**Background**

A contractor sprays small, steep and wet fields that tractors cannot enter. It needs a battery-powered multirotor spraying drone. Its crews fly from pick-ups, refill and change batteries beside the field, and mend the machines themselves with hand tools. Its chargers and spare packs serve 44.4 V machines.

**Goals**

- Carry 10 L (10 kg) of liquid.
- Spray 3.2 L/min at no more than 3.4 bar, over a swath 3 to 5 m wide.
- Leave less than 0.1 L in the tank when it runs dry in forward flight.
- Hover for 8 minutes at full take-off mass with a fifth of the charge left, drawing 3.5 kW at 44.4 V.
- Give a thrust of at least twice the take-off weight for gusts and pull-ups.
- Come down under control if one motor stops. It may turn on its axis as it does so.

**Constraints**

- Take-off mass, with liquid and batteries: 25 kg at most, the limit of the crews' licence class.
- Stowed size in the pick-up: 1,050 by 950 mm, and 600 mm high. One person stows it and makes it ready without tools.
- It survives a 3 g landing with a full tank, also on one side of its landing gear.
- It works in dust, sun and its own spray mist, and is rinsed with a hose every evening. Crop chemicals wet everything outside.
- Crews replace a propeller blade, a motor or a nozzle at the field's edge.
- Volume: 3,000 machines a year.

---

**What hovering, gusts and landings ask**

I reckon at first with 15.4 kg dry with batteries, so 25.4 kg with liquid, or 249 N. That is already over the limit, and the pieces as drawn come to 1 kg more; I come back to it at the end. The arms are sized by peak thrust and the landing gear by 3 g on one side.

**Six rotors, not four or eight**

Four large rotors would hover on less power, but a quadcopter that loses one motor must spin fast to stay in control, with most of its weight on two rotors. With six, the dead motor's opposite can idle while four carry 249/4 = 62 N each.

Eight rotors on the same 702 mm radius stand only 537 mm apart. With a 42 mm tip gap their discs total 1.54 m², against 2.05 m² for six of 660 mm, which costs 15 % more ideal power.

Six discs need 249^1.5 / √(2 × 1.225 × 2.05) = 1.75 kW of ideal power. If half the battery's power becomes useful lift, hover takes 3.5 kW.

**A direct-drive motor that lifts out**

Each propeller gives 114 N at the motor's peak of 3.5 N m. Hover at 41.5 N therefore takes 3.5 × 41.5/114 = 1.3 N m, under the rated 1.6. After a motor failure the four working motors need 1.9 N m, which is allowed only for the way down. A gearbox would add wear for torque that the 62 by 15 mm stator already gives.

The base and bell are turned aluminium, because the bearing seats and the magnets must run true. Two sealed 6900 bearings carry a stainless shaft. The speed controller lies in a die-cast pod under the motor. Four screws from below free the motor, which unplugs as it is lifted.

The blades swing on pivots, so that they stow along the arm. At full speed each pulls 3.5 kN. The glass-filled nylon eye is therefore an unbroken loop round an aluminium insert. I estimate 55 MPa in it, still to be proved by spinning, with wet nylon's creep and fatigue.

**Arms that fold sideways**

The arms must shorten for the pick-up. Folding down fails: the pivot has to lie under the arm, and the pod would then reach 433 − 27 − 382 − 39 = −15 mm, below the floor. So all six fold level, the same way round, by 113° about upright pivots 321 mm from the centre. Each rotor then rests 436 mm out. With the pods' rims the outline is about 948 by 856 mm.

Peak thrust bends the fold with 114 × 0.382 = 44 N m. A lever latch would be quick, but it loosens as the plastic wears. I choose a screwed sleeve whose 5° cone wedges the two hinge halves together. Its 5 mm of reserve travel takes up 0.87 mm on the diameter. The price is fifteen turns an arm.

Outside the fold a 30 by 1.5 mm carbon tube sees 37 N m / 912 mm³ = 41 MPa. Inside it, an eight-sided aluminium extrusion, 35 mm across flats, cannot turn in its clamp. The hinge halves are moulded in PA6-GF30, since their ribs, lugs and sockets would take long milling. Their stress and creep under those 44 N m must be worked out before release.

**A hub of two plates**

Two laser-cut 2.5 mm aluminium plates, 40 mm apart, hold the arms between them in pairs of die-cast clamps. A single cast hub would have to be scrapped after one bad crash, while here a crew changes one clamp or plate. Carbon laminate would be lighter, and remains a way to save mass. The ASA canopy and lower shell carry no flight load.

**Where ten litres sit**

The tank hangs under the hub, between the legs, with the filler ahead of the hub, where a can reaches it. The batteries lie in a recess on top of the tank and slide out to the rear. With the tank above the hub, every spill would run over the electronics.

Rotational moulding in HDPE makes a closed 10.3 L body without a seam. Its distances scatter, so pieces screwed to it have holes of 5.5 to 7 mm under thick washers. The 21 threaded inserts sit in blind bosses, and leave the wall unbroken. The keel falls 3° to a sump at its front, where liquid stands in forward flight.

**From the sump to six fans**

A separate boom would need its own fold. A nozzle under each rotor folds with the arm. Six 110° tips give 0.6 L/min each at 3 bar, so 3.2 L/min needs 3 × (3.2/3.6)² = 2.4 bar at the tips. The fans are set across the line of flight. Each rod hangs in a silicone root that gives way to a knock.

The diaphragm pump is on the tank's back. The hose manifold hangs outside the hub, so no hose joint lies beside the hub's electronics.

**Four leaning tubes**

The legs are 18 by 1.5 mm aluminium tubes leaning 19.5°. At 3 g one skid takes 747 N. The liquid's centre lies 40 mm ahead of the legs' middle and brings the whole machine's about 16 mm forward, so the front leg takes 747 × 73/114 = 478 N. Its sideways part, 160 N, acts 361 mm below the socket: 57.8 N m / 296 mm³ = 195 MPa, against a yield of about 240. Skids, crossbar and rails clamp or bolt on, so a bent tube is replaced alone.

**Current, compass and leads**

Two 6-cell, 14 Ah packs in series hold 622 Wh. A pair of 16 Ah would hover for longer than asked, but its 4 kg are 4 × 2/16 = 0.5 kg more on a machine that is already too heavy. All motors at peak draw 336 A. The main plugs carry 190 A for good and 400 A for 10 s, so the flight controller must hold the sum to 190 A after 10 s. The compass stands 111 mm ahead of the battery inlet, and the main leads lie side by side to cancel their fields.

Power leads, signal lead and hose run inside each arm, with loose coils in the outer tube for the fold.

**Assembly and repair**

The hub is built first, then the lower shell, leg sockets and outer arms. Leads and hose are drawn through each arm while its pod is open. Deck, electronics and canopy follow, then legs and rails. The tank, already carrying its pump and battery plate, slides in from the front on its two rails. Crossbar, skids and radars follow it; propellers and batteries come last.

Two M5 screws free a pair of blades, and one union nut frees a nozzle.

**Verdicts**

- 10 L: missed for now, as the mass limit leaves 10 − 1.4 = 8.6 kg of liquid. The tank's room, to be tested, is 10.3 L, but when it is filled level, its rear humps trap an estimated 0.2 L of air.
- 25 kg: missed. An itemised estimate with the aluminium plates and stout blade roots comes to 26.4 kg. Until mass is saved, the tank must be part-filled. Before release 1.4 kg must come off piece by piece, beginning with the hub plates and castings. How thin each can be has still to be worked out from its loads.
- 3.5 kW at 44.4 V: missed at 26.4 kg, with 3.5 × (26.4/25.4)^1.5 = 3.71 kW. At 25 kg it would be 3.42 kW, to be tested, with hardly any margin.
- 8 minutes: to be tested. At 26.4 kg, 0.8 × 622 Wh / 3.71 kW gives 8.05, with hardly any margin; at 25 kg, 0.8 × 622 Wh / 3.42 kW gives 8.7.
- Twice the weight: at 26.4 kg, or 259 N, 6 × 114 / 259 = 2.6 by calculation, for up to 10 s; to be tested.
- One motor stopped: thrust suffices, with 259/4 = 65 N of 114 a rotor; control, and the motors' heat at 2.0 N m, to be tested.
- 3.2 L/min within 3.4 bar: to be tested with the pump and hoses.
- Swath: to be tested.
- Residue: estimated under 0.03 L; to be tested.
- Stowed size: met, 948 by 856 by 506 mm, within 1,050 by 950 by 600.
- No tools: none are needed by design. Whether one person can lift the 16.4 kg into the pick-up, and a wet hand frees every cone, is to be tested, and ninety turns of the sleeves are slow.
- 3 g landing: to be tested. By calculation the leg tubes hold, with 195 MPa, or 203 at 26.4 kg, against 240; the tubes' bolt holes, skids, sockets, tees, rails and tank inserts still need their own sums.
- Dust, sun, chemicals and rinsing: missed for now. The pods let water in by their clamps and drain it. Mist can also reach the power board through the lower shell, and the QS10 plugs aren't sealed; the board needs a protective coating and the plugs need sealed covers, which the model lacks. With them, all of this is still to be tested.
- Field repairs: met with hand tools, by two screws for a pair of blades, four for a motor and a nut for a nozzle. How long the screws' fresh threadlocker must cure is open, and to be asked of its maker.
- 3,000 a year: the moulded, cast and cut pieces suit it by their processes; how many tank moulds it takes must be asked of the moulder.
- Chargers and spare packs: open. Each pack has 22.2 V, and only the pair 44.4 V, so the contractor must be asked whether its own fit.

Safe sloshing is missed. The tank has no baffles, so sloshing is left to the flight controller and must be flown. Surging liquid could bring the machine down on someone, so the tank needs baffles before release; they add to the mass to be saved, and the residue must be tested with them. Their shape has still to be worked out, and how they are held in a closed moulding whose only wide opening is the 90 mm filler. The tank must grow by the room they take up, as only 10.3 − 0.2 − 10 = 0.1 L is spare. The model has neither the lighter plates and castings nor the larger tank with baffles.

design.py (build123d, millimetres) builds the pieces and their assembly, and ends with product, the parts list, where each made piece names the folder of its shop programs. Its other words: bodies: what moves as one, the first standing still; joins: how the copies of a body hold; joints: a tree, each at 0 in the pose drawn; stops: copies that meet at the end of a range; cables: drawn only; order: each copy with the way it comes from, and how far; show: about six seconds of the product at work; slings: cloth or cord fast to two bodies; carries: the load of its use; yearly: how many are made in a year; spec: the ratings, loads, sizes and flows of such a product; drives: what moves each axis; tools: tool points with their payload; balances: it walks, flies, swims or balances. Part 1 of 4:

FILE: design.py
"""Six-rotor 10-litre spraying drone with folding arms. The nose points to -y; arm 1 points to +x."""

import math
from collections import namedtuple
from functools import cache

from build123d import *


# Layout
ARMS = 6
ARM_Z = 433  # the arms' axes above the floor
ROTOR_R = 702  # centre to each rotor
FOLD_R = 320  # centre to each fold
DRAFT = 1
GRIP = 0.5  # rubber and foam are this much tighter than their tubes

# Hub shells, about the hub's centre
HUB_PLAN = [(41, -140), (99, -107), (114, -56), (146, -34)]  # one quarter: nose, arm face, recess, side face
HUB_CORNER = 4
SHELL_WALL = 2.2
SHELL_DRAFT = 2
SHELL_LIP = 2
NOSE_Y = HUB_PLAN[0][1]
ROOF_CREASES = [(0, 67, 0, -28), (60, 73, -20, -30), (71, 55, -19, -16), (98, 46, -22, -8), (103, 36, -22, -4), (170, 25, 0, 0)]  # x, z amidships, and their change to the nose
TAIL_DROP = 1.1  # the roof falls faster to the tail
BELLY_KNEE, BELLY_DEPTH, BELLY_INSET = 21, 33, 10
CHIN_RIBS, CHIN_PITCH, CHIN_WIDTH = 6, 13, 8
SHELL_TOWERS = [(x, y) for y in (-121, 121) for x in (-20, 20)]
TOWER_TOP = 30
SHELL_BOSSES = [(0, -108), (0, 108)]
NOSE_WIDTH, NOSE_HEIGHT, NOSE_DEPTH, NOSE_Z = 82, 36, 22, 10
NOSE_WALL = 2
LAMP_X, LAMP_D, LENS_D = 27, 12, 14
NOSE_SCREWS = [(-16, 8), (16, 8)]

# Hub frame
PLATE_T, PLATE_CORNER = 2.5, 3
PLATE_GAP = 40
PLATE_PLAN = [(28, -128), (43, -128), (95, -100), (108.5, -52.5), (135, -34)]
PLATE_NOTCH_Y = 100
OPENING_D = 136
DECK_T, DECK_D, DECK_SCREW_R, DECK_HOLE_R = 2, 168, 77, 62
DECK_TONGUE = (20, -112)  # holds the compass far from the battery's current
GROMMET_HOLE, GROMMET_BORE = 16, 12  # the leads' plugs pass through
CLAMP_FROM, CLAMP_TO = 84, 148
CLAMP_BOLT_X, CLAMP_BOLT_Y = (94, 126), 23
CLAMP_PEG_X, CLAMP_EAR_X, CLAMP_EAR_H = 94, 110, 10
CLAMP_EAR_R, EAR_RIB_OFFSET, EAR_RIB_Y = 4.5, 4.7, 25  # a rib on each side of a clamp screw's ear carries its pull over the tube
KEY_D, KEY_L = 4, 10  # two spring pins across each clamp's split pass the arm's moment from plate to plate
COLLAR_D, COLLAR_FROM = 44, 137
SPLIT = 0.3  # each half of a split clamp stops this short of its tube's axis
BOARD_T, BOARD_FLAT, BOARD_R = 2, 54, 60
POST_R, POST_H, POST_AF = 54, 8, 5.5
OUTLET_R, XT60_PITCH = 38, 7.2  # XT60 plugs
QS10_PITCH, QS10_PIN_D, MAIN_SOCKET_Y = 24, 8, 16  # QS10 plugs
AUX_R, AUX_ANGLES, XT30_PITCH = 41, (30, 150), 5  # XT30 plugs
MANIFOLD_Y, MANIFOLD_Z, MANIFOLD_REACH, MANIFOLD_STUD_D = -44, -42, 26, 8  # outside, under the shell, so that no hose joint lies by the electrics
HOSE_ENTRY_X, HOSE_BUSH_D = 110, 9.5  # each hose rises into its arm through the root clamp

# Arms; the hinge's sizes count from the fold
INNER_AF, INNER_WALL, INNER_CORNER = 35, 1.8, 1
INNER_LAND = 3.2  # the wall under the hinge's screws
TUBE_D, TUBE_WALL = 30, 1.5
SOCKET_D, SOCKET_MOUTH_D, SOCKET_FROM, SOCKET_FLOOR, SOCKET_SEAT = 42, 44, -64, -15, 20.5
SOCKET_FIT, SOCKET_LAND_W = INNER_AF + 0.1, 6  # the tube lies on eight parallel lands, with epoxy between them
HINGE_SCREWS = [(x, turn) for turn in (0, 135, 225) for x in (-54, -24)]  # along the arm, and round it from the top
PIVOT_Y, PIVOT_D, KNUCKLE_D, KNUCKLE_H = 27, 5, 11, 30
LUG_T, LUG_R = 4.5, 8
LUG_BACK, LUG_WEB_T = -20, 3  # the pivot shares the arm's bending with the tongue, so a web ties the lugs together, behind the heel's swing
FOLD_ANGLE = 113
HEEL_FROM, HEEL_TO, HEEL_H = 8, 15, 26  # the fold's stop, from the pivot
TONGUE_L, TONGUE_BORE = 34, 34.2
LOCK_D, LOCK_PITCH, LOCK_FROM, LOCK_TO = 38, 2, 37, 54  # M38 x 2, hidden by the sleeve; cut, as the moulds form no threads
SLEEVE_D, SLEEVE_FROM, SLEEVE_END, SLEEVE_FLUTES = 46, 15, 67, 24
CONE_FROM, CONE_TIP_D, CONE_ANGLE = 20, 38.4, 5  # the sleeve wedges the tongue on to the outer hinge
LOCK_TRAVEL, LOCK_RESERVE = 30, 5  # back to free the tongue; on, to take up 0.87 of tolerance and wear on the diameter
OUTER_HINGE_L, TUBE_STOP, TUBE_PIN_X = 55, 8, 24
CLIP_Y, CLIP_T, CLIP_LUG_H, CLIP_H, CLIP_PIN_D = -30, 12, 16, 34, 4
PRONG_T, PRONG_WRAP = 3.8, 120  # each prong reaches 2 over the tube
CLIP_RANGE, CLIP_OUT = [-3, 180], FOLD_ANGLE + 90 - 360 // ARMS

# Drive pods, about the rotor's axis at the height of the arm's
POD_D, POD_DEPTH, POD_WALL = 78, 28, 2.5
POD_NECK, POD_NECK_D, POD_TUBE_END = -88, 36, -42
POD_EARS = [(x, y) for x in (-80, -54) for y in (-19.5, 19.5)]
EAR_D, EAR_DEPTH, CAP_EAR_H = 8, 10, 7
POD_COLLAR_D, POD_COLLAR_W, POD_RIBS = 39, 2, (-72, -67, -62, -47)
POD_PEG_X, POD_PEG_D = -67, 5  # a peg in the tube's underside sets the rotor upright and keeps the pod on
MOTOR_SCREW_R, MOTOR_SCREW_Z = 25, -13.5
ROOT_SCREW_Y, HOSE_HOLE_D = 14, 11
POD_DRAIN_X, POD_DRAIN_D = -26, 5  # lets out the rain and wash water that enter by the clamp
BASE_SPIGOT_D, BASE_Z0, BASE_Z1 = 72.6, -1.5, 3.5
TOWER_D, TOWER_BORE, TOWER_Z = 26, 19, 32
BEARING_BORE, BEARING_D, BEARING_W, BEARING_RING = 10, 22, 6, 13.8  # bearing 6900, sealed
BEARING_Z = (2, TOWER_Z - BEARING_W)
WAVE_GAP = 1  # the fitted height of the wave washers, on the upper bearing and on each blade
PHASE_HOLE, PHASE_HOLE_D, PHASE_PLUG_L = (23.5, 0), 14, 6  # the motor plugs into its controller as it is set down
STATOR_D, STATOR_H, STATOR_Z, STATOR_SLOTS = 62, 15, 12, 24
MAGNET_BORE, MAGNET_D, MAGNET_Z0, MAGNET_Z1, POLES = 63, 69.4, 11, 28, 28
BELL_D, BELL_Z0, BELL_Z1, BELL_T = 74, 5, 38, 4.5
VENT_R, VENT_D = 25, 10  # cooling air through the bell
SHAFT_SEAT_D, SHAFT_HEAD_D, SHAFT_HEAD_H, SHAFT_END = 13, 15, 2, -0.5
GROOVE_D, GROOVE_W = 9.6, 1.1  # circlip DIN 471 10 x 1
PROP_SCREW_R, PROP_HUB_T, PROP_HUB_H, PROP_HUB_D = 11.5, 4, 8, 32
BLADE_PIVOT, EYE_D, EYE_H, WASHER_T, BRIDGE_T = 28, 28, 13, 1, 2.5  # glass-filled nylon needs a taller eye than carbon would
SHANK_L, SHANK_W, SHANK_WEB = 34, 24, 4  # two straps lead from the eye into the blade
EYE_INSERT_D, EYE_WAIST_D, EYE_WAIST_H = 17, 16, 1.5  # a moulded-in insert spreads the pull round the eye
BUSH_D, BUSH_L = 8, EYE_H + 2 * WASHER_T + WAVE_GAP  # the screw pulls tight on a steel bush, and a wave washer sets the blade's friction
BLADE_Z = BELL_Z1 + PROP_HUB_H + WASHER_T + EYE_H / 2
BRIDGE_Z = BELL_Z1 + PROP_HUB_H + BUSH_L
PROP_D = 660  # 26 inch, the largest usual size that clears its neighbours
BLADE_L = PROP_D / 2 - BLADE_PIVOT
BLADE_ROWS = [(14, 11, -11, 6, 0), (28, 13, -13, 6.2, 0), (42, 15, -20, 5.8, 11), (58, 18, -31, 4.8, 18), (80, 21, -38, 4.4, 17), (120, 21, -38, 4.1, 13.5),
              (165, 19, -35, 3.6, 10.5), (210, 16, -31, 3.1, 8.5), (250, 13, -27, 2.6, 7.5), (280, 7, -25, 2.1, 7), (BLADE_L, -8, -23, 1.5, 6.5)]  # span, leading edge, trailing edge, thickness, pitch angle
BLADE_EDGE = 1.1
BLADE_RANGE = [-138, 147]
ROTOR_POSE = [48, 135, 5, 48, 104, 12]

# Nozzles
ROD_D, ROD_WALL, ROD_TOP, ROD_BOTTOM = 16, 1.5, -44, -136
ROD_PITCH, ROD_THREAD_L = 1, 12  # M16 x 1
ROOT_D, ROOT_L, ROOT_FLANGE_T, LIMITER_D = 20, 36, 4, 4.6
NOZZLE_TOP, VALVE_Z, NOZZLE_CAP_Z, NOZZLE_TIP_Z = -126, -148, -166, -187
FAN_TURN = 90  # each tip is set in its cap nut with its fan across the line of flight
BRANCH_HOSE_D, MAIN_HOSE_D, HOSE_BEND = 6, 8, 18

# Landing gear
SKID_X, SKID_Z, SKID_L = 228, 17, 396
LEG_D, LEG_WALL, LEG_Y, LEG_LEAN = 18, 1.5, 57, 19.5
LEG_FOOT, LEG_SEAT = 10, 10  # the tube's ends, from the skid's axis and from the hub plate
LEG_SOCKET_D, LEG_SOCKET_L, LEG_FLANGE_T, LEG_BOLT_Z = 23, 56, 6, -38
LEG_SCREWS = [(x, y) for x in (-9, 9) for y in (-14, 14)]
FOAM_D, FOAM_L = 34, 120
TEE_WALL, TEE_RUN, TEE_BRANCH, TEE_EAR_H, TEE_BOSS_H = 3, 34, 40, 3.3, 6.5
BAR_D, BAR_WALL, BAR_Z = 16, 1, 73
RADAR_SIZE, RADAR_X = (62, 50, 22), 112
SADDLE_X, SADDLE_Y, SADDLE_W, SADDLE_T = 22, 15, 10, 3

# Tank, in the product's frame; each facet is a point on it and its outward normal, and has a twin across x = 0
TANK_WALL, TANK_ROUND = 2.4, 10
TANK_Z0, TANK_TRAY_Z, TANK_DECK_Z, TANK_HUMP_Z, TANK_PARTING = 114, 240, 268, 279, 218
TANK_KEEL_X, TANK_SIDE_X, TANK_BACK_Y, BELLY_SLOPE = 64, 143, 140, 40
TANK_SHOULDER_Z, SHOULDER_LEAN = 219, 20  # 3.7 clear of the legs
WAIST_Y, WAIST_W, FLANK_DEPTH, FLANK_Z = -15, 38, 6, 228  # the dip between the humps runs down each flank as a recess
KEEL_FRONT, KEEL_RISE = -144, 3  # the keel falls to a sump at its front, where the liquid stands in forward flight
SUMP_D, SUMP_Z = 80, 112
FILLER_Y, FILLER_D, FILLER_BORE, FILLER_Z, FILLER_PITCH = -212, 100, 90, 299, 3  # M100 x 3; cut, as the moulds form no threads
NECK_Z, FILLER_HOLE, FILLER_THREAD_L = 277, 94, 14
TICKS = range(196, 253, 14)  # level marks
DRAIN_Y, DRAIN_D, DRAIN_BORE, DRAIN_SCREW_R, FLANGE_T, FLANGE_BED, FLANGE_EAR_R = -98, 38, 25, 25, 4, 1, 7
CAP_D, CAP_H, CAP_WALL, CAP_SKIRT, CAP_LOBES = 116, 22, 2.4, 3, 10
LINER_T, SEAL_T = 3, 2  # the cap's foam ring, free and squeezed
TETHER_T, TETHER_W, TETHER_R = 1.5, 12, 8
RAIL_Z, RAIL_L, RAIL_H, RAIL_W, RAIL_WALL = 198, 140, 22, 24, 3
SHELF_X, SHELF_Y = 131, 36  # the tank's screws
SHELF_T, SHELF_W, SHELF_REACH = 4, 100, 56
SHELF_HOLE, TRAY_HOLE, PUMP_HOLE, FLANGE_HOLE = 6.5, 7, 6, 5.5  # wide holes take up the tank's tolerance
TANK_WASHER_D, TANK_WASHER_T = 12, 1.6  # DIN 7349 M4, over each wide hole
INSERT_HEAD, INSERT_HEAD_D, INSERT_D, INSERT_L = 1, 10, 6, 9
INSERT_HOLE_L = INSERT_L + 1.5  # blind, in a closed boss
SPARE_X, SPARE_Y, DECK_SPARE_Y = 107, (-90, 65), -130  # inserts for accessories
TRAY_SIZE, TRAY_Y, TRAY_T, TRAY_LIFT = (162, 214), 15, 2, 3
TRAY_SCREWS = [(x, y) for x in (-60, 60) for y in (-99, 99)]
PACK_SIZE, PACK_SOCKET_Z, PAD_T = (70, 184, 66), 40, 4  # 6 cells, 14 Ah
TIE_Z, LEAD_BUNDLE = 315, 4.6  # the leads and the hose are tied behind the legs
STRAP_Y, STRAP_W, STRAP_T = 50, 25, 1.5
PUMP_Z, PUMP_SCREWS = 190, [(x, z) for x in (-34, 34) for z in (-20, 20)]

ADD, CUT, KEEP = Mode.ADD, Mode.SUBTRACT, Mode.INTERSECT
UP = (Align.CENTER, Align.CENTER, Align.MIN)
X, Y, Z = Vector(1, 0, 0), Vector(0, 1, 0), Vector(0, 0, 1)


def sin(angle):
    return math.sin(math.radians(angle))


def cos(angle):
    return math.cos(math.radians(angle))


def tan(angle):
    return math.tan(math.radians(angle))


def polar(r, angle):
    return (r * cos(angle), r * sin(angle))


def ring_of(r, count, first=0):
    return [polar(r, first + 360 * k / count) for k in range(count)]


def octagon(across):
    return ring_of(across / 2 / cos(22.5), 8, 22.5)


def rectangle(x0, x1, y0, y1):
    return [(x0, y0), (x1, y0), (x1, y1), (x0, y1)]


def quartered(quarter):
    """An anticlockwise outline from its quarter at +x, -y."""
    half = quarter + [(x, -y) for x, y in reversed(quarter)]
    return half + [(-x, y) for x, y in reversed(half)]


def inset(points, by):
    """An anticlockwise polygon with each side moved inward."""
    moved = []
    for before, here, after in zip(points[-1:] + points, points, points[1:] + points[:1]):
        a, b = (Z.cross(Vector(q) - Vector(p)).normalized() for p, q in ((before, here), (here, after)))
        moved.append(tuple(Vector(here) + (a + b) * by / (1 + a.dot(b)))[:2])
    return moved


def level(z):
    return Plane.XY.offset(z)


def outline(points, plane=Plane.XY, r=0):
    """A sketch of one polygon, with corners of radius r."""
    area = sum(p[0] * q[1] - p[1] * q[0] for p, q in zip(points, points[1:] + points[:1]))
    face = Face(Wire.make_polygon(points if area > 0 else points[::-1]))
    return plane * (face.fillet_2d(r, face.vertices()) if r else face)


def hull(circles, plane=Plane.XY):
    """A sketch of a belt round circles (x, y, r), listed anticlockwise."""
    touch = lambda c, a: Vector(c[:2]) + Vector(polar(c[2], a))
    pairs = list(zip(circles, circles[1:] + circles[:1]))
    ways = [math.degrees(math.atan2(q[1] - p[1], q[0] - p[0]) - math.acos((p[2] - q[2]) / math.dist(p[:2], q[:2]))) for p, q in pairs]
    edges = []
    for (p, q), a, b in zip(pairs, ways, ways[1:] + ways[:1]):
        edges += [Edge.make_line(touch(p, a), touch(q, a)), Edge.make_three_point_arc(touch(q, a), touch(q, a + (b - a) % 360 / 2), touch(q, b))]
    return plane * Face(Wire(edges))


def turned(profile, mode=ADD):
    """Revolves (r, z) points about z."""
    revolve(outline(profile, Plane.XZ), Axis.Z, mode=mode)


def turned_x(profile, mode=ADD):
    """Revolves (x, r) points about x."""
    revolve(outline(profile), Axis.X, mode=mode)


def pin(at, along, d, length, draft=0, mode=ADD):
    """A round boss or hole from a point; it narrows by its draft."""
    plane, r = Plane(at, z_dir=along), d / 2
    add(Solid.make_cone(r, r - length * tan(draft), length, plane) if draft else Solid.make_cylinder(r, length, plane), mode=mode)


def block(x0, x1, y0, y1, z0, z1, r=0, mode=ADD):
    extrude(outline(rectangle(x0, x1, y0, y1), level(z0), r), z1 - z0, mode=mode)


def drill(holes):
    """Holes (mouth, direction, diameter, depth)."""
    for at, along, d, depth in holes:
        pin(at, along, d, depth, mode=CUT)


# ---------------------------------------------------------------- hub

PLATE_TOP = PLATE_GAP / 2 + PLATE_T
NOSE_FACE = Plane((0, NOSE_Y + NOSE_Z * tan(SHELL_DRAFT), NOSE_Z), x_dir=X, z_dir=(0, -cos(SHELL_DRAFT), sin(SHELL_DRAFT)))
CANOPY_HOLES = [(NOSE_FACE.from_local_coords((x, y, 0)), -NOSE_FACE.z_dir, d, 4) for x, y, d in [(0, 4, 12), *((*at, 3.2) for at in NOSE_SCREWS)]]
LEG_TOP_X = SKID_X - (ARM_Z - PLATE_TOP - SKID_Z) * tan(LEG_LEAN)
LEG_TOPS = [(sx * LEG_TOP_X, sy * LEG_Y) for sx in (1, -1) for sy in (-1, 1)]
LEG_SCREW_SPOTS = [(x + dx, y + dy) for x, y in LEG_TOPS for dx, dy in LEG_SCREWS]
CLAMP_BOLTS = [(x, y) for x in CLAMP_BOLT_X for y in (-CLAMP_BOLT_Y, CLAMP_BOLT_Y)]
CLAMP_TAPS = [((x, y, PLATE_GAP / 2), -Z, 3, 9.5) for x, y in CLAMP_BOLTS] + [((CLAMP_EAR_X, -CLAMP_BOLT_Y, SPLIT), Z, 3, CLAMP_EAR_H + 1.5)]
CLAMP_KEYS = [((x, y, SPLIT), Z, KEY_D, KEY_L / 2) for x, y in CLAMP_BOLTS[:2]]
CLAMP_RIBS = [(x, CLAMP_BOLT_Y) for x in CLAMP_BOLT_X] + [(CLAMP_EAR_X + side * EAR_RIB_OFFSET, EAR_RIB_Y) for side in (-1, 1)]
ROOT_BOLT_SPOTS = [tuple(Vector(at).rotate(Axis.Z, 360 * k / ARMS))[:2] for k in range(ARMS) for at in CLAMP_BOLTS]
POST_SPOTS = ring_of(POST_R, ARMS, 30)
DECK_SCREW_SPOTS = [polar(DECK_SCREW_R, a) for a in (30, 150, 210, 330)]
RADAR_LEAD_SPOTS = [(x, -30) for x in (-62, 62)]
PUMP_LEAD_SPOT = (0, 76)
GROMMET_SPOTS = RADAR_LEAD_SPOTS + [PUMP_LEAD_SPOT]
HOSE_SPOTS = ring_of(HOSE_ENTRY_X, ARMS)
DECK_POWER_SPOT, DECK_RADAR_SPOT, DECK_PUMP_SPOT = (36, 27), (50, -37), (0, 58)
MAIN_WINDOW = (-24, 24, MAIN_SOCKET_Y - 11.5, MAIN_SOCKET_Y + 11.5)


def hub_walls(rows):
    """The hub's plan, lofted through (height, inset) rows."""
    return Solid.make_loft([outline(inset(quartered(HUB_PLAN), by), level(z), HUB_CORNER).outer_wire() for z, by in rows], ruled=True)


@cache
def canopy_body(wall=0.0):
    """The ribbed dome, less a wall."""
    sections = []
    for y in range(-160, 161, 80):
        arch = (y / NOSE_Y) ** 2 * (1 + (TAIL_DROP - 1) * y / 160)
        half = [(x + dx * arch, z + dz * arch) for x, z, dx, dz in ROOF_CREASES] + [(ROOF_CREASES[-1][0], -20)]
        points = half[::-1] + [(-x, z) for x, z in half[1:]]
        sections.append(outline(inset(points, wall * (1 + 0.08 * arch)), Plane.XZ.offset(-y)).outer_wire())
    with BuildPart() as body:
        add(hub_walls([(z, wall + z * tan(SHELL_DRAFT)) for z in (-1 if wall else 0, 80)]))
        add(Solid.make_loft(sections), mode=KEEP)
    return body.part


@cache
def belly_body(wall=0.0):
    """The lower shell with its ribbed chin, less a wall."""
    knee, top = BELLY_KNEE - 0.35 * wall, 1 if wall else 0
    with BuildPart() as body:
        add(hub_walls([(wall - BELLY_DEPTH, BELLY_INSET + 0.5 * wall), (-knee, wall + knee * tan(SHELL_DRAFT)), (top, wall - top * tan(SHELL_DRAFT))]))
        for k in range(CHIN_RIBS):
            x, half = (k - (CHIN_RIBS - 1) / 2) * CHIN_PITCH, CHIN_WIDTH / 2 - 0.8 * wall
            rib = outline(rectangle(x - half, x + half, NOSE_Y + 1.2 + wall, NOSE_Y + 14), level(-16))
            extrude(rib, BELLY_DEPTH - 17 - wall, dir=-Z, taper=SHELL_DRAFT)
    return body.part


ARM_OPENINGS = [(polar(COLLAR_FROM - 7, 360 * k / ARMS), polar(1, 360 * k / ARMS), COLLAR_D + 0.4, 30) for k in range(ARMS)]
WELL_D, WELL_FLOOR = 8.4, 2.5


def leg_windows():
    return [Solid.extrude_taper(outline(rectangle(*(x + math.copysign(1, x) * dx for dx in (-21, 21)), y - 21, y + 21), level(-BELLY_DEPTH - 1), 5), Z * 14, SHELL_DRAFT) for x, y in LEG_TOPS]


def make_canopy(drilled=True):
    with BuildPart() as canopy:
        for x, y in SHELL_TOWERS:
            pin((x, y, TOWER_TOP), Z, 5.8, 30, -0.7)
        add(canopy_body(SHELL_WALL / 2), mode=KEEP)
        add(canopy_body() - canopy_body(SHELL_WALL))
        add(hub_walls([(-1, 1), (SHELL_LIP + 0.2, 1.15)]), mode=CUT)  # rebate for the lower shell's lip
        for x, y in SHELL_TOWERS:
            pin((x, y, TOWER_TOP), Z, 2.45, 15, 0.6, CUT)
        drill(ARM_OPENINGS)
        if drilled:
            drill(CANOPY_HOLES)
    return canopy.part


def make_lower_shell():
    floor = SHELL_WALL - BELLY_DEPTH
    with BuildPart() as shell:
        add(belly_body())
        add(hub_walls([(-0.5, 1.2), (SHELL_LIP, 1.3)]))  # lip
        add(belly_body(SHELL_WALL), mode=CUT)
        add(hub_walls([(0, SHELL_WALL + 0.02), (SHELL_LIP + 1, SHELL_WALL + 0.02)]), mode=CUT)
        for x, y in SHELL_TOWERS:  # wells for the canopy's screws
            pin((x, y, floor - 0.5), Z, 11.8, TOWER_TOP - floor + 0.5, 0.75)
            pin((x, y, -BELLY_DEPTH - 1), Z, WELL_D, BELLY_DEPTH + 1 + TOWER_TOP - WELL_FLOOR, 0.75, CUT)
            pin((x, y, 0), Z, 3.2, TOWER_TOP, mode=CUT)
        for x, y in SHELL_BOSSES:
            pin((x, y, floor - 0.5), Z, 6.6, -PLATE_TOP - floor + 0.5, DRAFT)
            pin((x, y, -PLATE_TOP), -Z, 2.3, -PLATE_TOP - floor, mode=CUT)
        drill(ARM_OPENINGS)
        add(leg_windows(), mode=CUT)
        block(*MAIN_WINDOW, -BELLY_DEPTH, floor, 2, CUT)
        drill([((x, y, -BELLY_DEPTH), Z, d, SHELL_WALL) for x, y, d in [(0, MANIFOLD_Y, MANIFOLD_STUD_D + 0.4), *sized(GROMMET_SPOTS, GROMMET_BORE), *sized(HOSE_SPOTS, 14)]])
        drill([((*at, -BELLY_DEPTH), Z, 6.2, SHELL_WALL) for at in ROOT_BOLT_SPOTS])  # for a driver, and to drain the shell
    return shell.part


@cache
def nose_body(wall=0.0):
    """The camera's fairing, standing on the nose face."""
    rows = [(-1 if wall else 0, 0), (NOSE_DEPTH - 8 - 0.3 * wall, 1.5), (NOSE_DEPTH - wall, 6 - 0.3 * wall)]
    side, r = NOSE_WIDTH / 2 - 15, NOSE_HEIGHT / 2
    with BuildPart() as body:
        loft([hull([(side, 0, 15 - by - wall), (0, 2, r - 2 - by - wall), (-side, 0, 15 - by - wall), (0, -2, r - 2 - by - wall)], level(z)) for z, by in rows], ruled=True)
    return body.part


def make_nose_housing():
    with BuildPart() as nose:
        add(nose_body())
        add(nose_body(NOSE_WALL), mode=CUT)
        for x, y in NOSE_SCREWS:
            pin((x, y, 0), Z, 5.4, NOSE_DEPTH - 1, -0.8)
            pin((x, y, 0), Z, 2.45, NOSE_DEPTH - NOSE_WALL - 3, 0.6, CUT)
        drill([((x, 0, NOSE_DEPTH), -Z, d, NOSE_WALL + 0.5) for x, d in ((0, LENS_D), (-LAMP_X, LAMP_D + 0.2), (LAMP_X, LAMP_D + 0.2))])
    return nose.part


def plate_outline(notch_y):
    return quartered([(PLATE_PLAN[0][0], -notch_y)] + PLATE_PLAN)


def flat_plate(points, thickness, holes, windows=()):
    """A plate from its outline, round holes (x, y, d) and windows."""
    with BuildPart() as plate:
        extrude(outline(points, r=PLATE_CORNER), thickness)
        with BuildSketch():
            for x, y, d in holes:
                with Locations((x, y)):
                    Circle(d / 2)
            for window in windows:
                add(outline(window, r=PLATE_CORNER))
        extrude(amount=thickness, mode=CUT)
    return plate.part


def sized(spots, d):
    return [(x, y, d) for x, y in spots]


TOP_PLATE = (plate_outline(PLATE_NOTCH_Y), PLATE_T, sized(ROOT_BOLT_SPOTS, 3.4) + sized(LEG_SCREW_SPOTS, 6.5) + sized(DECK_SCREW_SPOTS, 4.2), [ring_of(OPENING_D / 2 / cos(15), 12, 15)])
BOTTOM_PLATE = (plate_outline(PLATE_NOTCH_Y + 13), PLATE_T, sized(ROOT_BOLT_SPOTS + LEG_SCREW_SPOTS + POST_SPOTS + SHELL_BOSSES, 3.4) + sized(GROMMET_SPOTS, GROMMET_HOLE) + sized(HOSE_SPOTS, HOSE_BUSH_D), [rectangle(*MAIN_WINDOW)])
DECK = (ring_of(DECK_D / 2 / cos(15), 12, 285) + [(-DECK_TONGUE[0], DECK_TONGUE[1]), DECK_TONGUE], DECK_T,
        sized(DECK_SCREW_SPOTS, 3.4) + sized([*ring_of(DECK_HOLE_R, ARMS), DECK_RADAR_SPOT, (-DECK_RADAR_SPOT[0], DECK_RADAR_SPOT[1]), DECK_PUMP_SPOT], 11) + sized([DECK_POWER_SPOT], 13))


def make_top_plate():
    return flat_plate(*TOP_PLATE)


def make_bottom_plate():
    return flat_plate(*BOTTOM_PLATE)


def make_deck():
    return flat_plate(*DECK)


CLAMP_BORE = outline([(-INNER_AF / 2 - 0.5, 0), (INNER_AF / 2 + 0.5, 0), *octagon(INNER_AF)[:4]], Plane.YZ.offset(CLAMP_FROM - 5))


def make_root_clamp(drilled=True):
    """One half; a pair grips an inner arm between the hub plates, each pinned and screwed to the other."""
    grip, height = INNER_AF / 2, PLATE_GAP / 2
    with BuildPart() as clamp:
        extrude(outline([(-height - 0.5, 0), (height + 0.5, 0), *octagon(PLATE_GAP)[:4]], Plane.YZ.offset(CLAMP_FROM)), COLLAR_FROM + 2 - CLAMP_FROM)
        turned_x([(COLLAR_FROM, 0), (COLLAR_FROM + 0.6, COLLAR_D / 2), (CLAMP_TO, COLLAR_D / 2), (CLAMP_TO, 0)])
        for x, y in CLAMP_BOLTS:
            pin((x, y, 0), Z, 7.6, height, 1.5)
        for y in (-CLAMP_BOLT_Y, CLAMP_BOLT_Y):
            extrude(hull([(CLAMP_EAR_X, y, CLAMP_EAR_R), (CLAMP_EAR_X, 0.8 * y, CLAMP_EAR_R)]), CLAMP_EAR_H, taper=2)
        for x, y in CLAMP_RIBS:
            extrude(outline(rectangle(x - 1.7, x + 1.7, -y, y)), height, taper=1.5)  # rib
        extrude(outline(rectangle(CLAMP_FROM, CLAMP_TO, -30, 30), level(SPLIT)), 25, taper=1.5, mode=KEEP)
        extrude(CLAMP_BORE, CLAMP_TO, mode=CUT)
        pin((CLAMP_PEG_X, 0, grip), -Z, 4.9, INNER_WALL, 5)  # locates the tube
        pin((CLAMP_EAR_X, CLAMP_BOLT_Y, 0), Z, 4.2, CLAMP_EAR_H, 2, CUT)
        pin((HOSE_ENTRY_X, 0, grip), Z, HOSE_BUSH_D + 1.5, height - grip, 5, CUT)
        if drilled:
            drill(CLAMP_TAPS + CLAMP_KEYS)
            for at, along, d, depth in CLAMP_KEYS:
                pin(Vector(at) + along * depth, along, d, 1.15, 59, CUT)
            for at, along, d, depth in CLAMP_TAPS[:-1]:
                pin(at, along, 2.5, depth + 0.6 * d, mode=CUT)
                pin(Vector(at) + along * (depth + 0.6 * d), along, 2.5, 0.7, 59, CUT)
    return clamp.part


BOARD_OUTLINE = [polar(BOARD_R, 60 * k + side * math.degrees(math.acos(BOARD_FLAT / BOARD_R))) for k in range(ARMS) for side in (-1, 1)]
BOARD_HOLES = sized(POST_SPOTS, 3.2)
BOARD_SOCKETS = [*((360 * k / ARMS, OUTLET_R, XT60_PITCH, 2.7) for k in range(ARMS)), *((angle, AUX_R, XT30_PITCH, 2.7) for angle in AUX_ANGLES), (90, MAIN_SOCKET_Y, QS10_PITCH, QS10_PIN_D)]


def make_power_board():
    with BuildPart() as board:
        extrude(outline(BOARD_OUTLINE), BOARD_T)
        drill([((x, y, 0), Z, d, BOARD_T) for x, y, d in BOARD_HOLES])
        drill([(Vector(r, side * pitch / 2).rotate(Axis.Z, angle), Z, d, BOARD_T) for angle, r, pitch, d in BOARD_SOCKETS for side in (1, -1)])
    return board.part


# ---------------------------------------------------------------- arms

INNER_L = FOLD_R + SOCKET_FLOOR - CLAMP_FROM
TUBE_L = ROTOR_R + POD_TUBE_END - FOLD_R - TUBE_STOP


def round_arm(turn):
    """Outward from the arm's axis, so many degrees round from the top."""
    return Vector(0, -sin(turn), cos(turn))


def cone_at(x):
    return (x, CONE_TIP_D / 2 + (TONGUE_L - x) * tan(CONE_ANGLE))


LOCK_CONE = [cone_at(CONE_FROM), cone_at(TONGUE_L)]
NEIGHBOUR_PIVOT = Vector(FOLD_R, PIVOT_Y).rotate(Axis.Z, -360 / ARMS) - Vector(FOLD_R, 0)
CLIP_REACH = (NEIGHBOUR_PIVOT - Vector(0, CLIP_Y)).dot(Vector(polar(1, CLIP_OUT - 180))) + PIVOT_Y  # to the axis of the neighbour's folded tube
INNER_ARM_TAPS = [(X * (FOLD_R + x) + round_arm(turn) * INNER_AF / 2, -round_arm(turn), 3, INNER_LAND + 2) for x, turn in HINGE_SCREWS]
INNER_ARM_HOLES = [(X * CLAMP_PEG_X + round_arm(turn) * INNER_AF / 2, -round_arm(turn), 5, INNER_LAND + 2) for turn in (0, 180)] + [((HOSE_ENTRY_X, 0, -INNER_AF / 2), Z, HOSE_BUSH_D + 0.5, INNER_WALL + 2)]
INNER_HINGE_HOLES = [(X * x + round_arm(turn) * SOCKET_SEAT, -round_arm(turn), 3.2, 5) for x, turn in HINGE_SCREWS]
OUTER_HINGE_HOLES = [((TUBE_PIN_X, LOCK_CONE[0][1], 0), -Y, 3, 7), ((0, PIVOT_Y, KNUCKLE_H / 2), -Z, PIVOT_D + 0.1, KNUCKLE_H + 1)]
LUG_Z0 = KNUCKLE_H / 2 + 0.1
LUG_Z1 = LUG_Z0 + LUG_T


def inner_bore():
    """The extrusion's inside, with a land under each row of screws."""
    flat, land, rows = INNER_AF / 2 - INNER_WALL, INNER_AF / 2 - INNER_LAND, {turn for _, turn in HINGE_SCREWS}
    side = lambda turn: [(flat, -flat * tan(22.5))] + [(flat, -5), (land, -3.5), (land, 3.5), (flat, 5)] * (turn in rows)
    return [tuple(Vector(at).rotate(Axis.Z, 90 + turn))[:2] for turn in range(0, 360, 45) for at in side(turn)]


def make_inner_arm():
    with BuildPart() as arm:
        extrude(outline(octagon(INNER_AF), Plane.YZ.offset(CLAMP_FROM), INNER_CORNER), INNER_L)
        extrude(outline(inner_bore(), Plane.YZ.offset(CLAMP_FROM), INNER_CORNER), INNER_L, mode=CUT)
        drill(INNER_ARM_TAPS + INNER_ARM_HOLES)
    return arm.part


LUG_GAP = outline([(y, side * (KNUCKLE_H / 2 + 0.05 + (y - PIVOT_Y + KNUCKLE_D / 2) * tan(0.6))) for y, side in ((0, 1), (0, -1), (60, -1), (60, 1))], Plane.YZ.offset(LUG_BACK - 4))
TONGUE_INSIDE = [(0, 0), (0, TONGUE_BORE / 2), (TONGUE_L, TONGUE_BORE / 2 + 0.4), (TONGUE_L, 0)]


def make_inner_hinge(drilled=True):
    """Socket on the inner arm, two ribbed lugs for the pivot, one for the clip, and the tongue that the sleeve locks."""
    r, mouth, deep = SOCKET_D / 2, SOCKET_MOUTH_D / 2, SOCKET_FLOOR - SOCKET_FROM
    with BuildPart() as hinge:
        turned_x([(0, 0), (0, LOCK_CONE[0][1] + 0.2), *LOCK_CONE, (TONGUE_L, 0)])
        extrude(outline([(0, -0.2), (TONGUE_L + 1, -0.7), (TONGUE_L + 1, 30), (0, 30)], level(-30)), 60, mode=CUT)
        turned_x(TONGUE_INSIDE, CUT)
        turned_x([(SOCKET_FROM, 0), (SOCKET_FROM, mouth + 0.7), (SOCKET_FROM + 2, mouth + 0.7), (SOCKET_FROM + 3, mouth), (-HEEL_TO - 2, r), (0, r), (0, 0)])
        extrude(outline(rectangle(-HEEL_TO - 0.5, 0.5 - HEEL_FROM, -6, 6), Plane.XZ.offset(-r)), 2, dir=-Y, taper=-10)  # a flat for the heel
        for turn in (0, 135, 225):  # seats for the screws
            extrude(outline(rectangle(SOCKET_FROM + 5, SOCKET_FLOOR - 4, -6, 6), Plane(round_arm(turn) * SOCKET_SEAT, X, round_arm(turn))), 2, taper=-50, mode=CUT)
        with BuildPart():
            for side in (1, -1):
                lug = hull([(0, PIVOT_Y, LUG_R), (LUG_BACK + 3, PIVOT_Y + 2, 3), (LUG_BACK + 2, 6, 2), (-6, 6, 2)], level(side * (LUG_Z0 - 1)))
                extrude(lug, LUG_T + 1, dir=Z * side, taper=DRAFT)
            extrude(LUG_GAP, 40, mode=CUT)
            extrude(outline(rectangle(LUG_BACK, LUG_BACK + LUG_WEB_T, -LUG_Z0 - 1, LUG_Z0 + 1), Plane.XZ.offset(-r / 2)), PIVOT_Y + 2 - r / 2, dir=Y, taper=DRAFT)  # web
        for side in (1, -1):
            for a, near, far in ((172, 6.5, 13.5), (205, 6.5, 13.5), (238, 6.5, 13), (241, 14.5, 20.5)):  # pockets between the ribs
                window = [tuple(Vector(0, PIVOT_Y) + Vector(polar(*p)))[:2] for p in ((near, a - 10), (far, a - 12), (far, a + 12), (near, a + 10))]
                extrude(outline(window, level(side * (LUG_Z1 + 1))), 3.5, dir=-Z * side, taper=2, mode=CUT)
        pin(((HINGE_SCREWS[0][0] + HINGE_SCREWS[1][0]) / 2, 0, SOCKET_SEAT - 1.5), Z, 13, 3.5, 3)  # round boss
        for side in (1, -1):
            pin((0, CLIP_Y, 0), Z * side, 11, CLIP_LUG_H / 2, DRAFT)
        extrude(hull([(-2, CLIP_Y, 2.25), (-4, 2.5 - r, 2.25)]), CLIP_LUG_H / 2, both=True, taper=DRAFT)
        pin((0, CLIP_Y, -r), Z, CLIP_PIN_D + 0.1, 2 * r, mode=CUT)
        pin((0, PIVOT_Y, -LUG_Z1), Z, PIVOT_D + 0.1, 2 * LUG_Z1, mode=CUT)
        extrude(outline(octagon(SOCKET_FIT), Plane.YZ.offset(SOCKET_FLOOR)), deep, dir=-X, taper=-0.5, mode=CUT)
        land = outline([(SOCKET_FLOOR, SOCKET_FIT / 2), (SOCKET_FROM + 2, SOCKET_FIT / 2), (SOCKET_FROM + 0.3, SOCKET_FIT / 2 + 0.5), (SOCKET_FLOOR, SOCKET_FIT / 2 + 0.5)], Plane.XZ)  # with a lead-in
        extrude([Rot(turn, 0, 0) * land for turn in range(0, 360, 45)], SOCKET_LAND_W / 2, both=True)
        turned_x([(SOCKET_FLOOR, 0), (SOCKET_FLOOR, 17), (0, 16.8), (0, 0)], CUT)
        if drilled:
            drill(INNER_HINGE_HOLES)
    return hinge.part


def make_outer_hinge(drilled=True):
    """Holds the carbon tube, nests in the tongue and carries the sleeve's thread."""
    nest, end, r, web = TONGUE_BORE / 2 - 0.05, OUTER_HINGE_L, LOCK_D / 2, SLEEVE_FROM - LOCK_RESERVE
    face = SOCKET_D / 2 - PIVOT_Y
    heel = [tuple(Vector(0, PIVOT_Y) + Vector(at).rotate(Axis.Z, -FOLD_ANGLE))[:2] for at in ((-HEEL_TO, face + 3.2), (-HEEL_TO, face), (1 - HEEL_FROM, face), (-2, -4.5))]
    with BuildPart() as hinge:
        extrude(outline([(0.3, 8), (web, 8), (web, 20), (5.2, PIVOT_Y + 1), (0.3, PIVOT_Y)]), KNUCKLE_H / 2 - 0.4, both=True, taper=0.6)  # web
        extrude(outline(heel + [(4, 20), (web - 0.4, 20)]), HEEL_H / 2, both=True, taper=0.6)  # meets the socket when folded, and is braced to the web
        for side in (1, -1):  # cored to two ribs
            extrude(outline([(3.7, 7), (6.7, 7), (6.7, 19.6), (5.4, 23), (3.7, 22)], level(side * 1.5)), KNUCKLE_H / 2, dir=Z * side, taper=-0.7, mode=CUT)
            pin((1.4, PIVOT_Y + 7.6, side * 2), Z * side, 2.6, HEEL_H / 2, -1, CUT)
        turned_x([(0, 0), (0, 18.3), (CONE_FROM - 2, 18.3), *LOCK_CONE, (TONGUE_L + 2, r - 0.4), (TONGUE_L + 2, 0)])
        block(0, end, -30, 0, -30, 30, mode=CUT)
        turned_x([(0, 0), (0, nest), (TONGUE_L + 1, nest + 0.4), (LOCK_FROM, r), (LOCK_TO, r), (end, r - 1), (end, 0)])
        for side in (1, -1):
            pin((0, PIVOT_Y, 0), Z * side, KNUCKLE_D, KNUCKLE_H / 2, 0.5)
        for side in (1, -1):
            pin((0, PIVOT_Y, 0), Z * side, PIVOT_D - 0.8, KNUCKLE_H / 2, -DRAFT, CUT)
        turned_x([(0, 0), (0, 14.2), (TUBE_STOP, 14), (TUBE_STOP, TUBE_D / 2 + 0.05), (end, TUBE_D / 2 + 0.45), (end, 0)], CUT)
        if drilled:
            drill(OUTER_HINGE_HOLES)
    return hinge.part


NUT_FROM = LOCK_FROM + LOCK_RESERVE
RELIEF_LAND = 1  # an inside thread's relief ends this far from the floor
SLEEVE_FLOOR = OUTER_HINGE_L + LOCK_RESERVE + RELIEF_LAND + 0.5


def make_lock_sleeve(threaded=True):
    """About its own axis; z counts from the fold."""
    r, bore, mouth, throat, core = SLEEVE_D / 2, TUBE_D / 2 + 0.4, cone_at(SLEEVE_FROM + 0.6), LOCK_CONE[1], (LOCK_D - LOCK_PITCH) / 2
    with BuildPart() as sleeve:
        turned([(mouth[1] + 0.4, SLEEVE_FROM), (r, SLEEVE_FROM), (r - 0.5, SLEEVE_FLOOR - 1), (18.8, SLEEVE_FLOOR + 3), (18.4, SLEEVE_END), (bore + 0.2, SLEEVE_END), (bore, SLEEVE_FLOOR), (core - 0.4, SLEEVE_FLOOR),
                (core - 0.2, NUT_FROM), (LOCK_D / 2, NUT_FROM - 1.2), (throat[1] + 0.02, throat[0]), (mouth[1] + 0.02, mouth[0])])
        with PolarLocations(r - 0.4, SLEEVE_FLUTES):
            pin((0, 0, SLEEVE_FROM), Z, 2.4, 26, 0.8)
        if threaded:
            pin((0, 0, NUT_FROM - 1.2), Z, LOCK_D, SLEEVE_FLOOR - RELIEF_LAND - NUT_FROM + 1.2, mode=CUT)
    return sleeve.part


def make_folding_clip():
    """Hangs on a pin along z; its fork snaps over the neighbour's folded tube."""
    r, h = TUBE_D / 2, CLIP_H / 2
    fork = lambda radius, angle: (-CLIP_REACH + radius * cos(angle), radius * sin(angle))
    with BuildPart() as clip:
        with BuildSketch(Plane.XZ):
            with Locations((-CLIP_REACH, 0)):
                Circle(r + PRONG_T)
            add(outline([(-3, -h + 1), (-3, h - 1), (-18, h - 1), fork(r + 2, 32), fork(r + 2, -32), (-18, -h + 1)]))
            with Locations((-CLIP_REACH, 0)):
                Circle(r, mode=CUT)
            add(outline([fork(0, 0), fork(r, PRONG_WRAP), fork(r + 15, PRONG_WRAP + 15), fork(r + 15, -PRONG_WRAP - 15), fork(r, -PRONG_WRAP)]), mode=CUT)  # mouth, with a lead-in
            add(outline(rectangle(-10, 0, -CLIP_LUG_H / 2 - 0.1, CLIP_LUG_H / 2 + 0.1)), mode=CUT)
            for side in (1, -1):
                add(outline([(-13.5, side * 1.5), (-13.5, side * 12.5), (-18, side * 12.5), (-40.5, side * 6.4), (-39.5, side * 1.5)]), mode=CUT)
                add(outline(rectangle(-10.5, -5.6, side * 10.8, side * 13.2)), mode=CUT)
        extrude(amount=CLIP_T / 2, both=True, taper=DRAFT)
        for side in (1, -1):
            pin((0, 0, side * CLIP_LUG_H / 2), Z * side, CLIP_T - 1, h - CLIP_LUG_H / 2)
        pin((0, 0, -h), Z, CLIP_PIN_D + 0.1, CLIP_H, mode=CUT)
    return clip.part


# ---------------------------------------------------------------- drive pods

MOTOR_SCREW_SPOTS = ring_of(MOTOR_SCREW_R, 4, 45)
PROP_SCREW_SPOTS = ring_of(PROP_SCREW_R, 4, 45)
POD_FLOOR, GATE_W = POD_WALL - POD_DEPTH, 13
POD_TAPS = [((x, y, -SPLIT), -Z, 3, EAR_DEPTH + 2) for x, y in POD_EARS] + [((0, y, -POD_DEPTH), Z, 3, 9) for y in (-ROOT_SCREW_Y, ROOT_SCREW_Y)]
BASE_TAPS = [((x, y, BASE_Z0), Z, 3, BASE_Z1 - BASE_Z0 + 2) for x, y in MOTOR_SCREW_SPOTS]
BASE_HOLES = [((*PHASE_HOLE, BASE_Z0), Z, PHASE_HOLE_D, BASE_Z1 - BASE_Z0 + 1)]
BELL_TAPS = [((x, y, BELL_Z1), -Z, 3, BELL_T + 1.5) for x, y in PROP_SCREW_SPOTS]
BELL_VENTS = [((x, y, BELL_Z1), -Z, VENT_D, BELL_T + 4) for x, y in ring_of(VENT_R, 6, 30)]
PROP_HUB_TAPS = [((x, 0, PROP_HUB_H), -Z, 5, PROP_HUB_H + 2) for x in (-BLADE_PIVOT, BLADE_PIVOT)]

# Turned profiles, as (radius, z)
BASE_OUTSIDE = [(BASE_SPIGOT_D / 2 - 0.5, BASE_Z0), (BASE_SPIGOT_D / 2, BASE_Z0 + 0.5), (BASE_SPIGOT_D / 2, 0), (POD_D / 2, 0), (POD_D / 2, BASE_Z1 - 0.5), (POD_D / 2 - 0.5, BASE_Z1),
                (TOWER_D / 2 + 2, BASE_Z1), (TOWER_D / 2 + 2, STATOR_Z), (TOWER_D / 2, STATOR_Z), (TOWER_D / 2, TOWER_Z - 0.5), (TOWER_D / 2 - 0.5, TOWER_Z)]
BEARING_SEAT = BEARING_D - 0.01  # M7, a light press fit
BASE_INSIDE = [(BEARING_SEAT / 2 + 0.4, TOWER_Z), (BEARING_SEAT / 2, TOWER_Z - 0.4), (BEARING_SEAT / 2, BEARING_Z[1]), (TOWER_BORE / 2, BEARING_Z[1]),
               (TOWER_BORE / 2, BEARING_Z[0] + BEARING_W), (BEARING_SEAT / 2, BEARING_Z[0] + BEARING_W), (BEARING_SEAT / 2, BASE_Z0 + 0.4), (BEARING_SEAT / 2 + 0.4, BASE_Z0)]
BELL_BORE = SHAFT_SEAT_D - 0.04  # pressed on the shaft
BELL_OUTSIDE = [(BELL_D / 2 - 0.4, BELL_Z0), (BELL_D / 2, BELL_Z0 + 0.4), (BELL_D / 2, BELL_Z1 - 2), (BELL_D / 2 - 2, BELL_Z1), (BELL_BORE / 2 + 0.3, BELL_Z1)]

BELL_INSIDE = [(BELL_BORE / 2, BELL_Z1 - 0.3), (BELL_BORE / 2, BELL_Z1 - BELL_T), (MAGNET_D / 2 - 1, BELL_Z1 - BELL_T), (MAGNET_D / 2 - 1, MAGNET_Z1),
               (MAGNET_D / 2 + 0.03, MAGNET_Z1), (MAGNET_D / 2 + 0.03, BELL_Z0 + 0.4), (MAGNET_D / 2 + 0.4, BELL_Z0)]
JOURNAL_D, SHOULDER_Z = BEARING_BORE - 0.01, TOWER_Z + WAVE_GAP  # ground to g5: the shaft slides through both bearings by hand
SHAFT_OUTSIDE = [(JOURNAL_D / 2 - 0.4, SHAFT_END), (JOURNAL_D / 2, SHAFT_END + 0.4), (JOURNAL_D / 2, SHOULDER_Z), (SHAFT_SEAT_D / 2 - 0.3, SHOULDER_Z), (SHAFT_SEAT_D / 2, SHOULDER_Z + 0.5), (SHAFT_SEAT_D / 2, BELL_Z1),
                 (SHAFT_HEAD_D / 2, BELL_Z1), (SHAFT_HEAD_D / 2, BELL_Z1 + SHAFT_HEAD_H - 0.4), (SHAFT_HEAD_D / 2 - 0.4, BELL_Z1 + SHAFT_HEAD_H)]


def pod_bowl(wall):
    """Half the bowl's section, less a wall."""
    r, floor = POD_D / 2 - wall, wall - POD_DEPTH
    return [(0, 0), (r, 0), (r - 0.6, -17 + 0.2 * wall), (r - 2.8, -24 + 0.55 * wall), (r - 7.5 + 0.7 * wall, floor), (0, floor)]


def pod_neck(end):
    """The section of the tube's clamp, with a collar at its mouth."""
    collar = POD_NECK + POD_COLLAR_W
    return [(POD_NECK, 0), (POD_NECK + 0.5, POD_COLLAR_D / 2), (collar - 0.2, POD_COLLAR_D / 2), (collar, POD_NECK_D / 2), (end, POD_NECK_D / 2), (end, 0)]


def make_pod(drilled=True):
    """A bowl for the speed controller, with the lower half of the tube's clamp."""
    with BuildPart() as pod:
        turned_x(pod_neck(-20))
        block(POD_NECK, 0, -30, 30, -SPLIT, 30, mode=CUT)
        for y in sorted({y for _, y in POD_EARS}):
            extrude(hull([(POD_EARS[0][0], y, EAR_D / 2), (POD_EARS[-1][0], y, EAR_D / 2)], level(-SPLIT)), 3, dir=-Z, taper=3)
        for x, y in POD_EARS:
            pin((x, y, -SPLIT), -Z, EAR_D - 0.4, EAR_DEPTH, 2)
        turned(pod_bowl(0))
        block(POD_D / 2 - 2, POD_D / 2, -GATE_W / 2, GATE_W / 2, -2.6, 0)  # a land for the gate
        turned(pod_bowl(POD_WALL), CUT)
        for x, y in MOTOR_SCREW_SPOTS:
            pin((x, y, POD_FLOOR), Z, 12, BASE_Z0 - POD_FLOOR, 3)
            pin((x, y, MOTOR_SCREW_Z), -Z, 6.6, POD_DEPTH + MOTOR_SCREW_Z, -2, CUT)
            pin((x, y, BASE_Z0), -Z, 4.3, BASE_Z0 - MOTOR_SCREW_Z, 2, CUT)
        for y in (-ROOT_SCREW_Y, ROOT_SCREW_Y):
            pin((0, y, POD_FLOOR), Z, 7.4, 4, 4)
        turned_x([(POD_NECK, 0), (POD_NECK, TUBE_D / 2), (POD_TUBE_END, TUBE_D / 2), (POD_TUBE_END, 13.5), (-31, 13.5), (-31, 0)], CUT)
        pin((POD_PEG_X, 0, -TUBE_D / 2 - 0.5), Z, POD_PEG_D - 0.05, TUBE_WALL + 0.5, 3)
        pin((0, 0, -POD_DEPTH), Z, HOSE_HOLE_D, POD_WALL, -5, CUT)
        pin((POD_DRAIN_X, 0, -POD_DEPTH), Z, POD_DRAIN_D, POD_WALL, -6, CUT)
        if drilled:
            drill(POD_TAPS)
    return pod.part


def make_pod_cap():
    with BuildPart() as cap:
        turned_x(pod_neck(-34))
        for x in POD_RIBS:
            turned_x([(x - 1.2, 0), (x - 1.2, POD_NECK_D / 2), (x - 0.8, POD_COLLAR_D / 2), (x + 0.8, POD_COLLAR_D / 2), (x + 1.2, POD_NECK_D / 2), (x + 1.2, 0)])
        block(POD_NECK, 0, -30, 30, -30, SPLIT, mode=CUT)
        for x, y in POD_EARS:
            pin((x, y, SPLIT), Z, EAR_D + 0.6, CAP_EAR_H - SPLIT, 2)
        for y in sorted({y for _, y in POD_EARS}):
            extrude(hull([(POD_EARS[0][0], y, EAR_D / 2 + 0.5), (POD_EARS[-1][0], y, EAR_D / 2 + 0.5)], level(SPLIT)), 3, taper=2)
        pin((0, 0, 0), Z, POD_D + 0.6, POD_NECK_D / 2 + 1, -1.5, CUT)  # clear of the motor
        turned_x([(POD_NECK, 0), (POD_NECK, TUBE_D / 2), (POD_TUBE_END, TUBE_D / 2), (POD_TUBE_END + 0.5, 0)], CUT)
        for x, y in POD_EARS:
            pin((x, y, CAP_EAR_H), Z, 6.2, 12, -3, CUT)
            pin((x, y, SPLIT), Z, 3.9, CAP_EAR_H, 2, CUT)
    return cap.part


def make_motor_base():
    with BuildPart() as base:
        turned(BASE_OUTSIDE + BASE_INSIDE)
        drill(BASE_TAPS + BASE_HOLES)
    return base.part


def make_motor_bell():
    with BuildPart() as bell:
        turned(BELL_OUTSIDE + BELL_INSIDE)
        drill(BELL_TAPS + BELL_VENTS)
    return bell.part


def make_motor_shaft():
    with BuildPart() as shaft:
        turned([(0, SHAFT_END), *SHAFT_OUTSIDE, (0, BELL_Z1 + SHAFT_HEAD_H)])
        turned(rectangle(GROOVE_D / 2, SHAFT_HEAD_D, BEARING_Z[0] - GROOVE_W, BEARING_Z[0]), CUT)
    return shaft.part


def make_propeller_hub(drilled=True):
    with BuildPart() as hub:
        extrude(hull([(BLADE_PIVOT, 0, 8.5), (0, 1, PROP_HUB_D / 2 - 1), (-BLADE_PIVOT, 0, 8.5), (0, -1, PROP_HUB_D / 2 - 1)]), PROP_HUB_T, taper=3)
        for x in (-BLADE_PIVOT, BLADE_PIVOT):
            pin((x, 0, PROP_HUB_T), Z, 16, PROP_HUB_H - PROP_HUB_T, 3)
            pin((x, 0, 0), Z, 3.8, PROP_HUB_H, 2, CUT)
        pin((0, 0, 0), Z, SHAFT_HEAD_D + 0.3, PROP_HUB_T, 2, CUT)  # centres on the shaft's head
        for x, y in PROP_SCREW_SPOTS:
            pin((x, y, 0), Z, 3.6, PROP_HUB_T, 2, CUT)
        if drilled:
            drill(PROP_HUB_TAPS)
    return hub.part


BRIDGE_W, BRIDGE_HOLE = 16, 5.2


def make_propeller_bridge():
    with BuildPart() as bridge:
        with BuildSketch():
            SlotCenterToCenter(2 * BLADE_PIVOT, BRIDGE_W)
            with GridLocations(2 * BLADE_PIVOT, 0, 2, 1):
                Circle(BRIDGE_HOLE / 2, mode=CUT)
        extrude(amount=BRIDGE_T)
    return bridge.part


def blade_section(span, lead, trail, thick, pitch, hand):
    """A cambered aerofoil with a narrow land at each edge."""
    skins = []
    for side, share in ((1, 0.75), (-1, 0.25)):
        share += (0.5 - share) * (not pitch)
        points = []
        for along, full in ((0, 0), (0.04, 0.42), (0.14, 0.8), (0.32, 1), (0.55, 0.84), (0.8, 0.43), (1, 0)):
            y = lead + (trail - lead) * along
            points.append(Vector(span, hand * y, y * tan(pitch) + side * (BLADE_EDGE / 2 + share * full * (thick - BLADE_EDGE))))
        skins.append(points)
    (top, bottom), steps = skins, [0, 0.06, 0.16, 0.33, 0.55, 0.8, 1]
    return Wire([Edge.make_spline(top, parameters=steps), Edge.make_line(top[-1], bottom[-1]), Edge.make_spline(bottom, parameters=steps), Edge.make_line(bottom[0], top[0])])


EYE_BORE = BUSH_D + 0.2
EYE_INSERT = [(d / 2, side * z) for side in (-1, 1) for d, z in ((EYE_WAIST_D, EYE_WAIST_H / 2), (EYE_INSERT_D, EYE_WAIST_H / 2), (EYE_INSERT_D, EYE_H / 2))[::side]]


def make_blade_insert():
    """Knurled, with a waist."""
    with BuildPart() as insert:
        turned([(EYE_BORE / 2, -EYE_H / 2), *EYE_INSERT, (EYE_BORE / 2, EYE_H / 2)])
    return insert.part


def blade(hand):
    """Glass-filled nylon. The eye is an unbroken loop round its insert; the shank is cored only between the straps."""
    r, h = EYE_D / 2, EYE_H / 2
    with BuildPart() as wing:
        extrude(hull([(0, 0, r), (SHANK_L - SHANK_W / 2, 0, SHANK_W / 2)]), h, both=True, taper=2)
        extrude(outline([(-r, -h), (8, -h), (SHANK_L, -1.5), (SHANK_L, 1.5), (8, h), (-r, h)], Plane.XZ), r, both=True, mode=KEEP)
        add(Solid.make_loft([blade_section(*row, hand) for row in BLADE_ROWS]))
        for side in (1, -1):
            pocket = outline([(12, 0), (5, 8.8), (24, 6.8), (24, -6.8), (5, -8.8)], level(side * SHANK_WEB / 2), 0.8)
            extrude(pocket, h, dir=Z * side, taper=-3, mode=CUT)
        turned([(0, -h), *EYE_INSERT, (0, h)], CUT)
    return wing.part


def make_blade_ccw():
    return blade(1)


def make_blade_cw():
    return blade(-1)


def make_rod_root():
    """A silicone stem that lets the nozzle rod give way to a knock."""
    top, end = -POD_DEPTH, -POD_DEPTH - ROOT_L
    with BuildPart() as root:
        extrude(hull([(0, ROOT_SCREW_Y, 5), (-1, 0, 11), (0, -ROOT_SCREW_Y, 5), (1, 0, 11)], level(top)), ROOT_FLANGE_T, dir=-Z, taper=2)
        pin((0, 0, top), -Z, ROOT_D + 1, ROOT_L, 0.8)
        pin((0, 0, top), Z, HOSE_HOLE_D - 0.2, POD_WALL + 0.5, 2)  # a collar guards the hose in the pod's floor
        turned([(0, top + 4), (3.7, top + 4), (3.4, ROD_TOP), (ROD_D / 2 + 0.05, ROD_TOP), (ROD_D / 2 + 0.05, end), (0, end)], CUT)
        drill([((0, y, top), -Z, LIMITER_D, ROOT_FLANGE_T) for y in (-ROOT_SCREW_Y, ROOT_SCREW_Y)])
    return root.part


def tube(d, wall, z0, z1, holes=()):
    with BuildPart() as length:
        turned(rectangle(d / 2 - wall, d / 2, z0, z1))
        drill(holes)
    return length.part


def make_nozzle_rod():
    return tube(ROD_D, ROD_WALL, ROD_BOTTOM, ROD_TOP)


# ---------------------------------------------------------------- landing gear


def up_leg(z):
    """Along a leg from the skid's axis to that height."""
    return (z - SKID_Z) / cos(LEG_LEAN)


LEG_TOP = up_leg(ARM_Z - PLATE_TOP)
BAR_HALF = SKID_X - (BAR_Z - SKID_Z) * tan(LEG_LEAN)
BAR_END = BAR_HALF - 13
FOAM_WALL = (FOAM_D - LEG_D + GRIP) / 2
LEG_HOLES = [((LEG_D / 2, 0, z), -X, 4.2, LEG_D + 2) for z in (up_leg(RAIL_Z), LEG_TOP + LEG_BOLT_Z)]
SKID_HOLES = [((LEG_D / 2, 0, z), -X, 3.2, LEG_D + 2) for z in (-LEG_Y, LEG_Y)]
LEG_FLANGE = Plane((0, 0, 0), x_dir=(cos(LEG_LEAN), 0, -sin(LEG_LEAN)), z_dir=(sin(LEG_LEAN), 0, cos(LEG_LEAN)))  # the hub plate's underside, seen from the leg
LEG_PAD = LEG_SOCKET_D / 2 + 2
LEG_SOCKET_TAPS = [(LEG_FLANGE.from_local_coords((x, y, 0)), -LEG_FLANGE.z_dir, 3, LEG_FLANGE_T + 2) for x, y in LEG_SCREWS]
LEG_SOCKET_HOLES = [((0, 0, -LEG_SOCKET_L), Z, LEG_D + 0.1, LEG_SOCKET_L - LEG_SEAT), ((LEG_PAD, 0, LEG_BOLT_Z), -X, 4.2, 2 * LEG_PAD + 2)]


def make_leg():
    return tube(LEG_D, LEG_WALL, LEG_FOOT, LEG_TOP - LEG_SEAT, LEG_HOLES)


def make_skid():
    return tube(LEG_D, LEG_WALL, -SKID_L / 2, SKID_L / 2, SKID_HOLES)


def make_crossbar():
    return tube(BAR_D, BAR_WALL, -BAR_END, BAR_END)
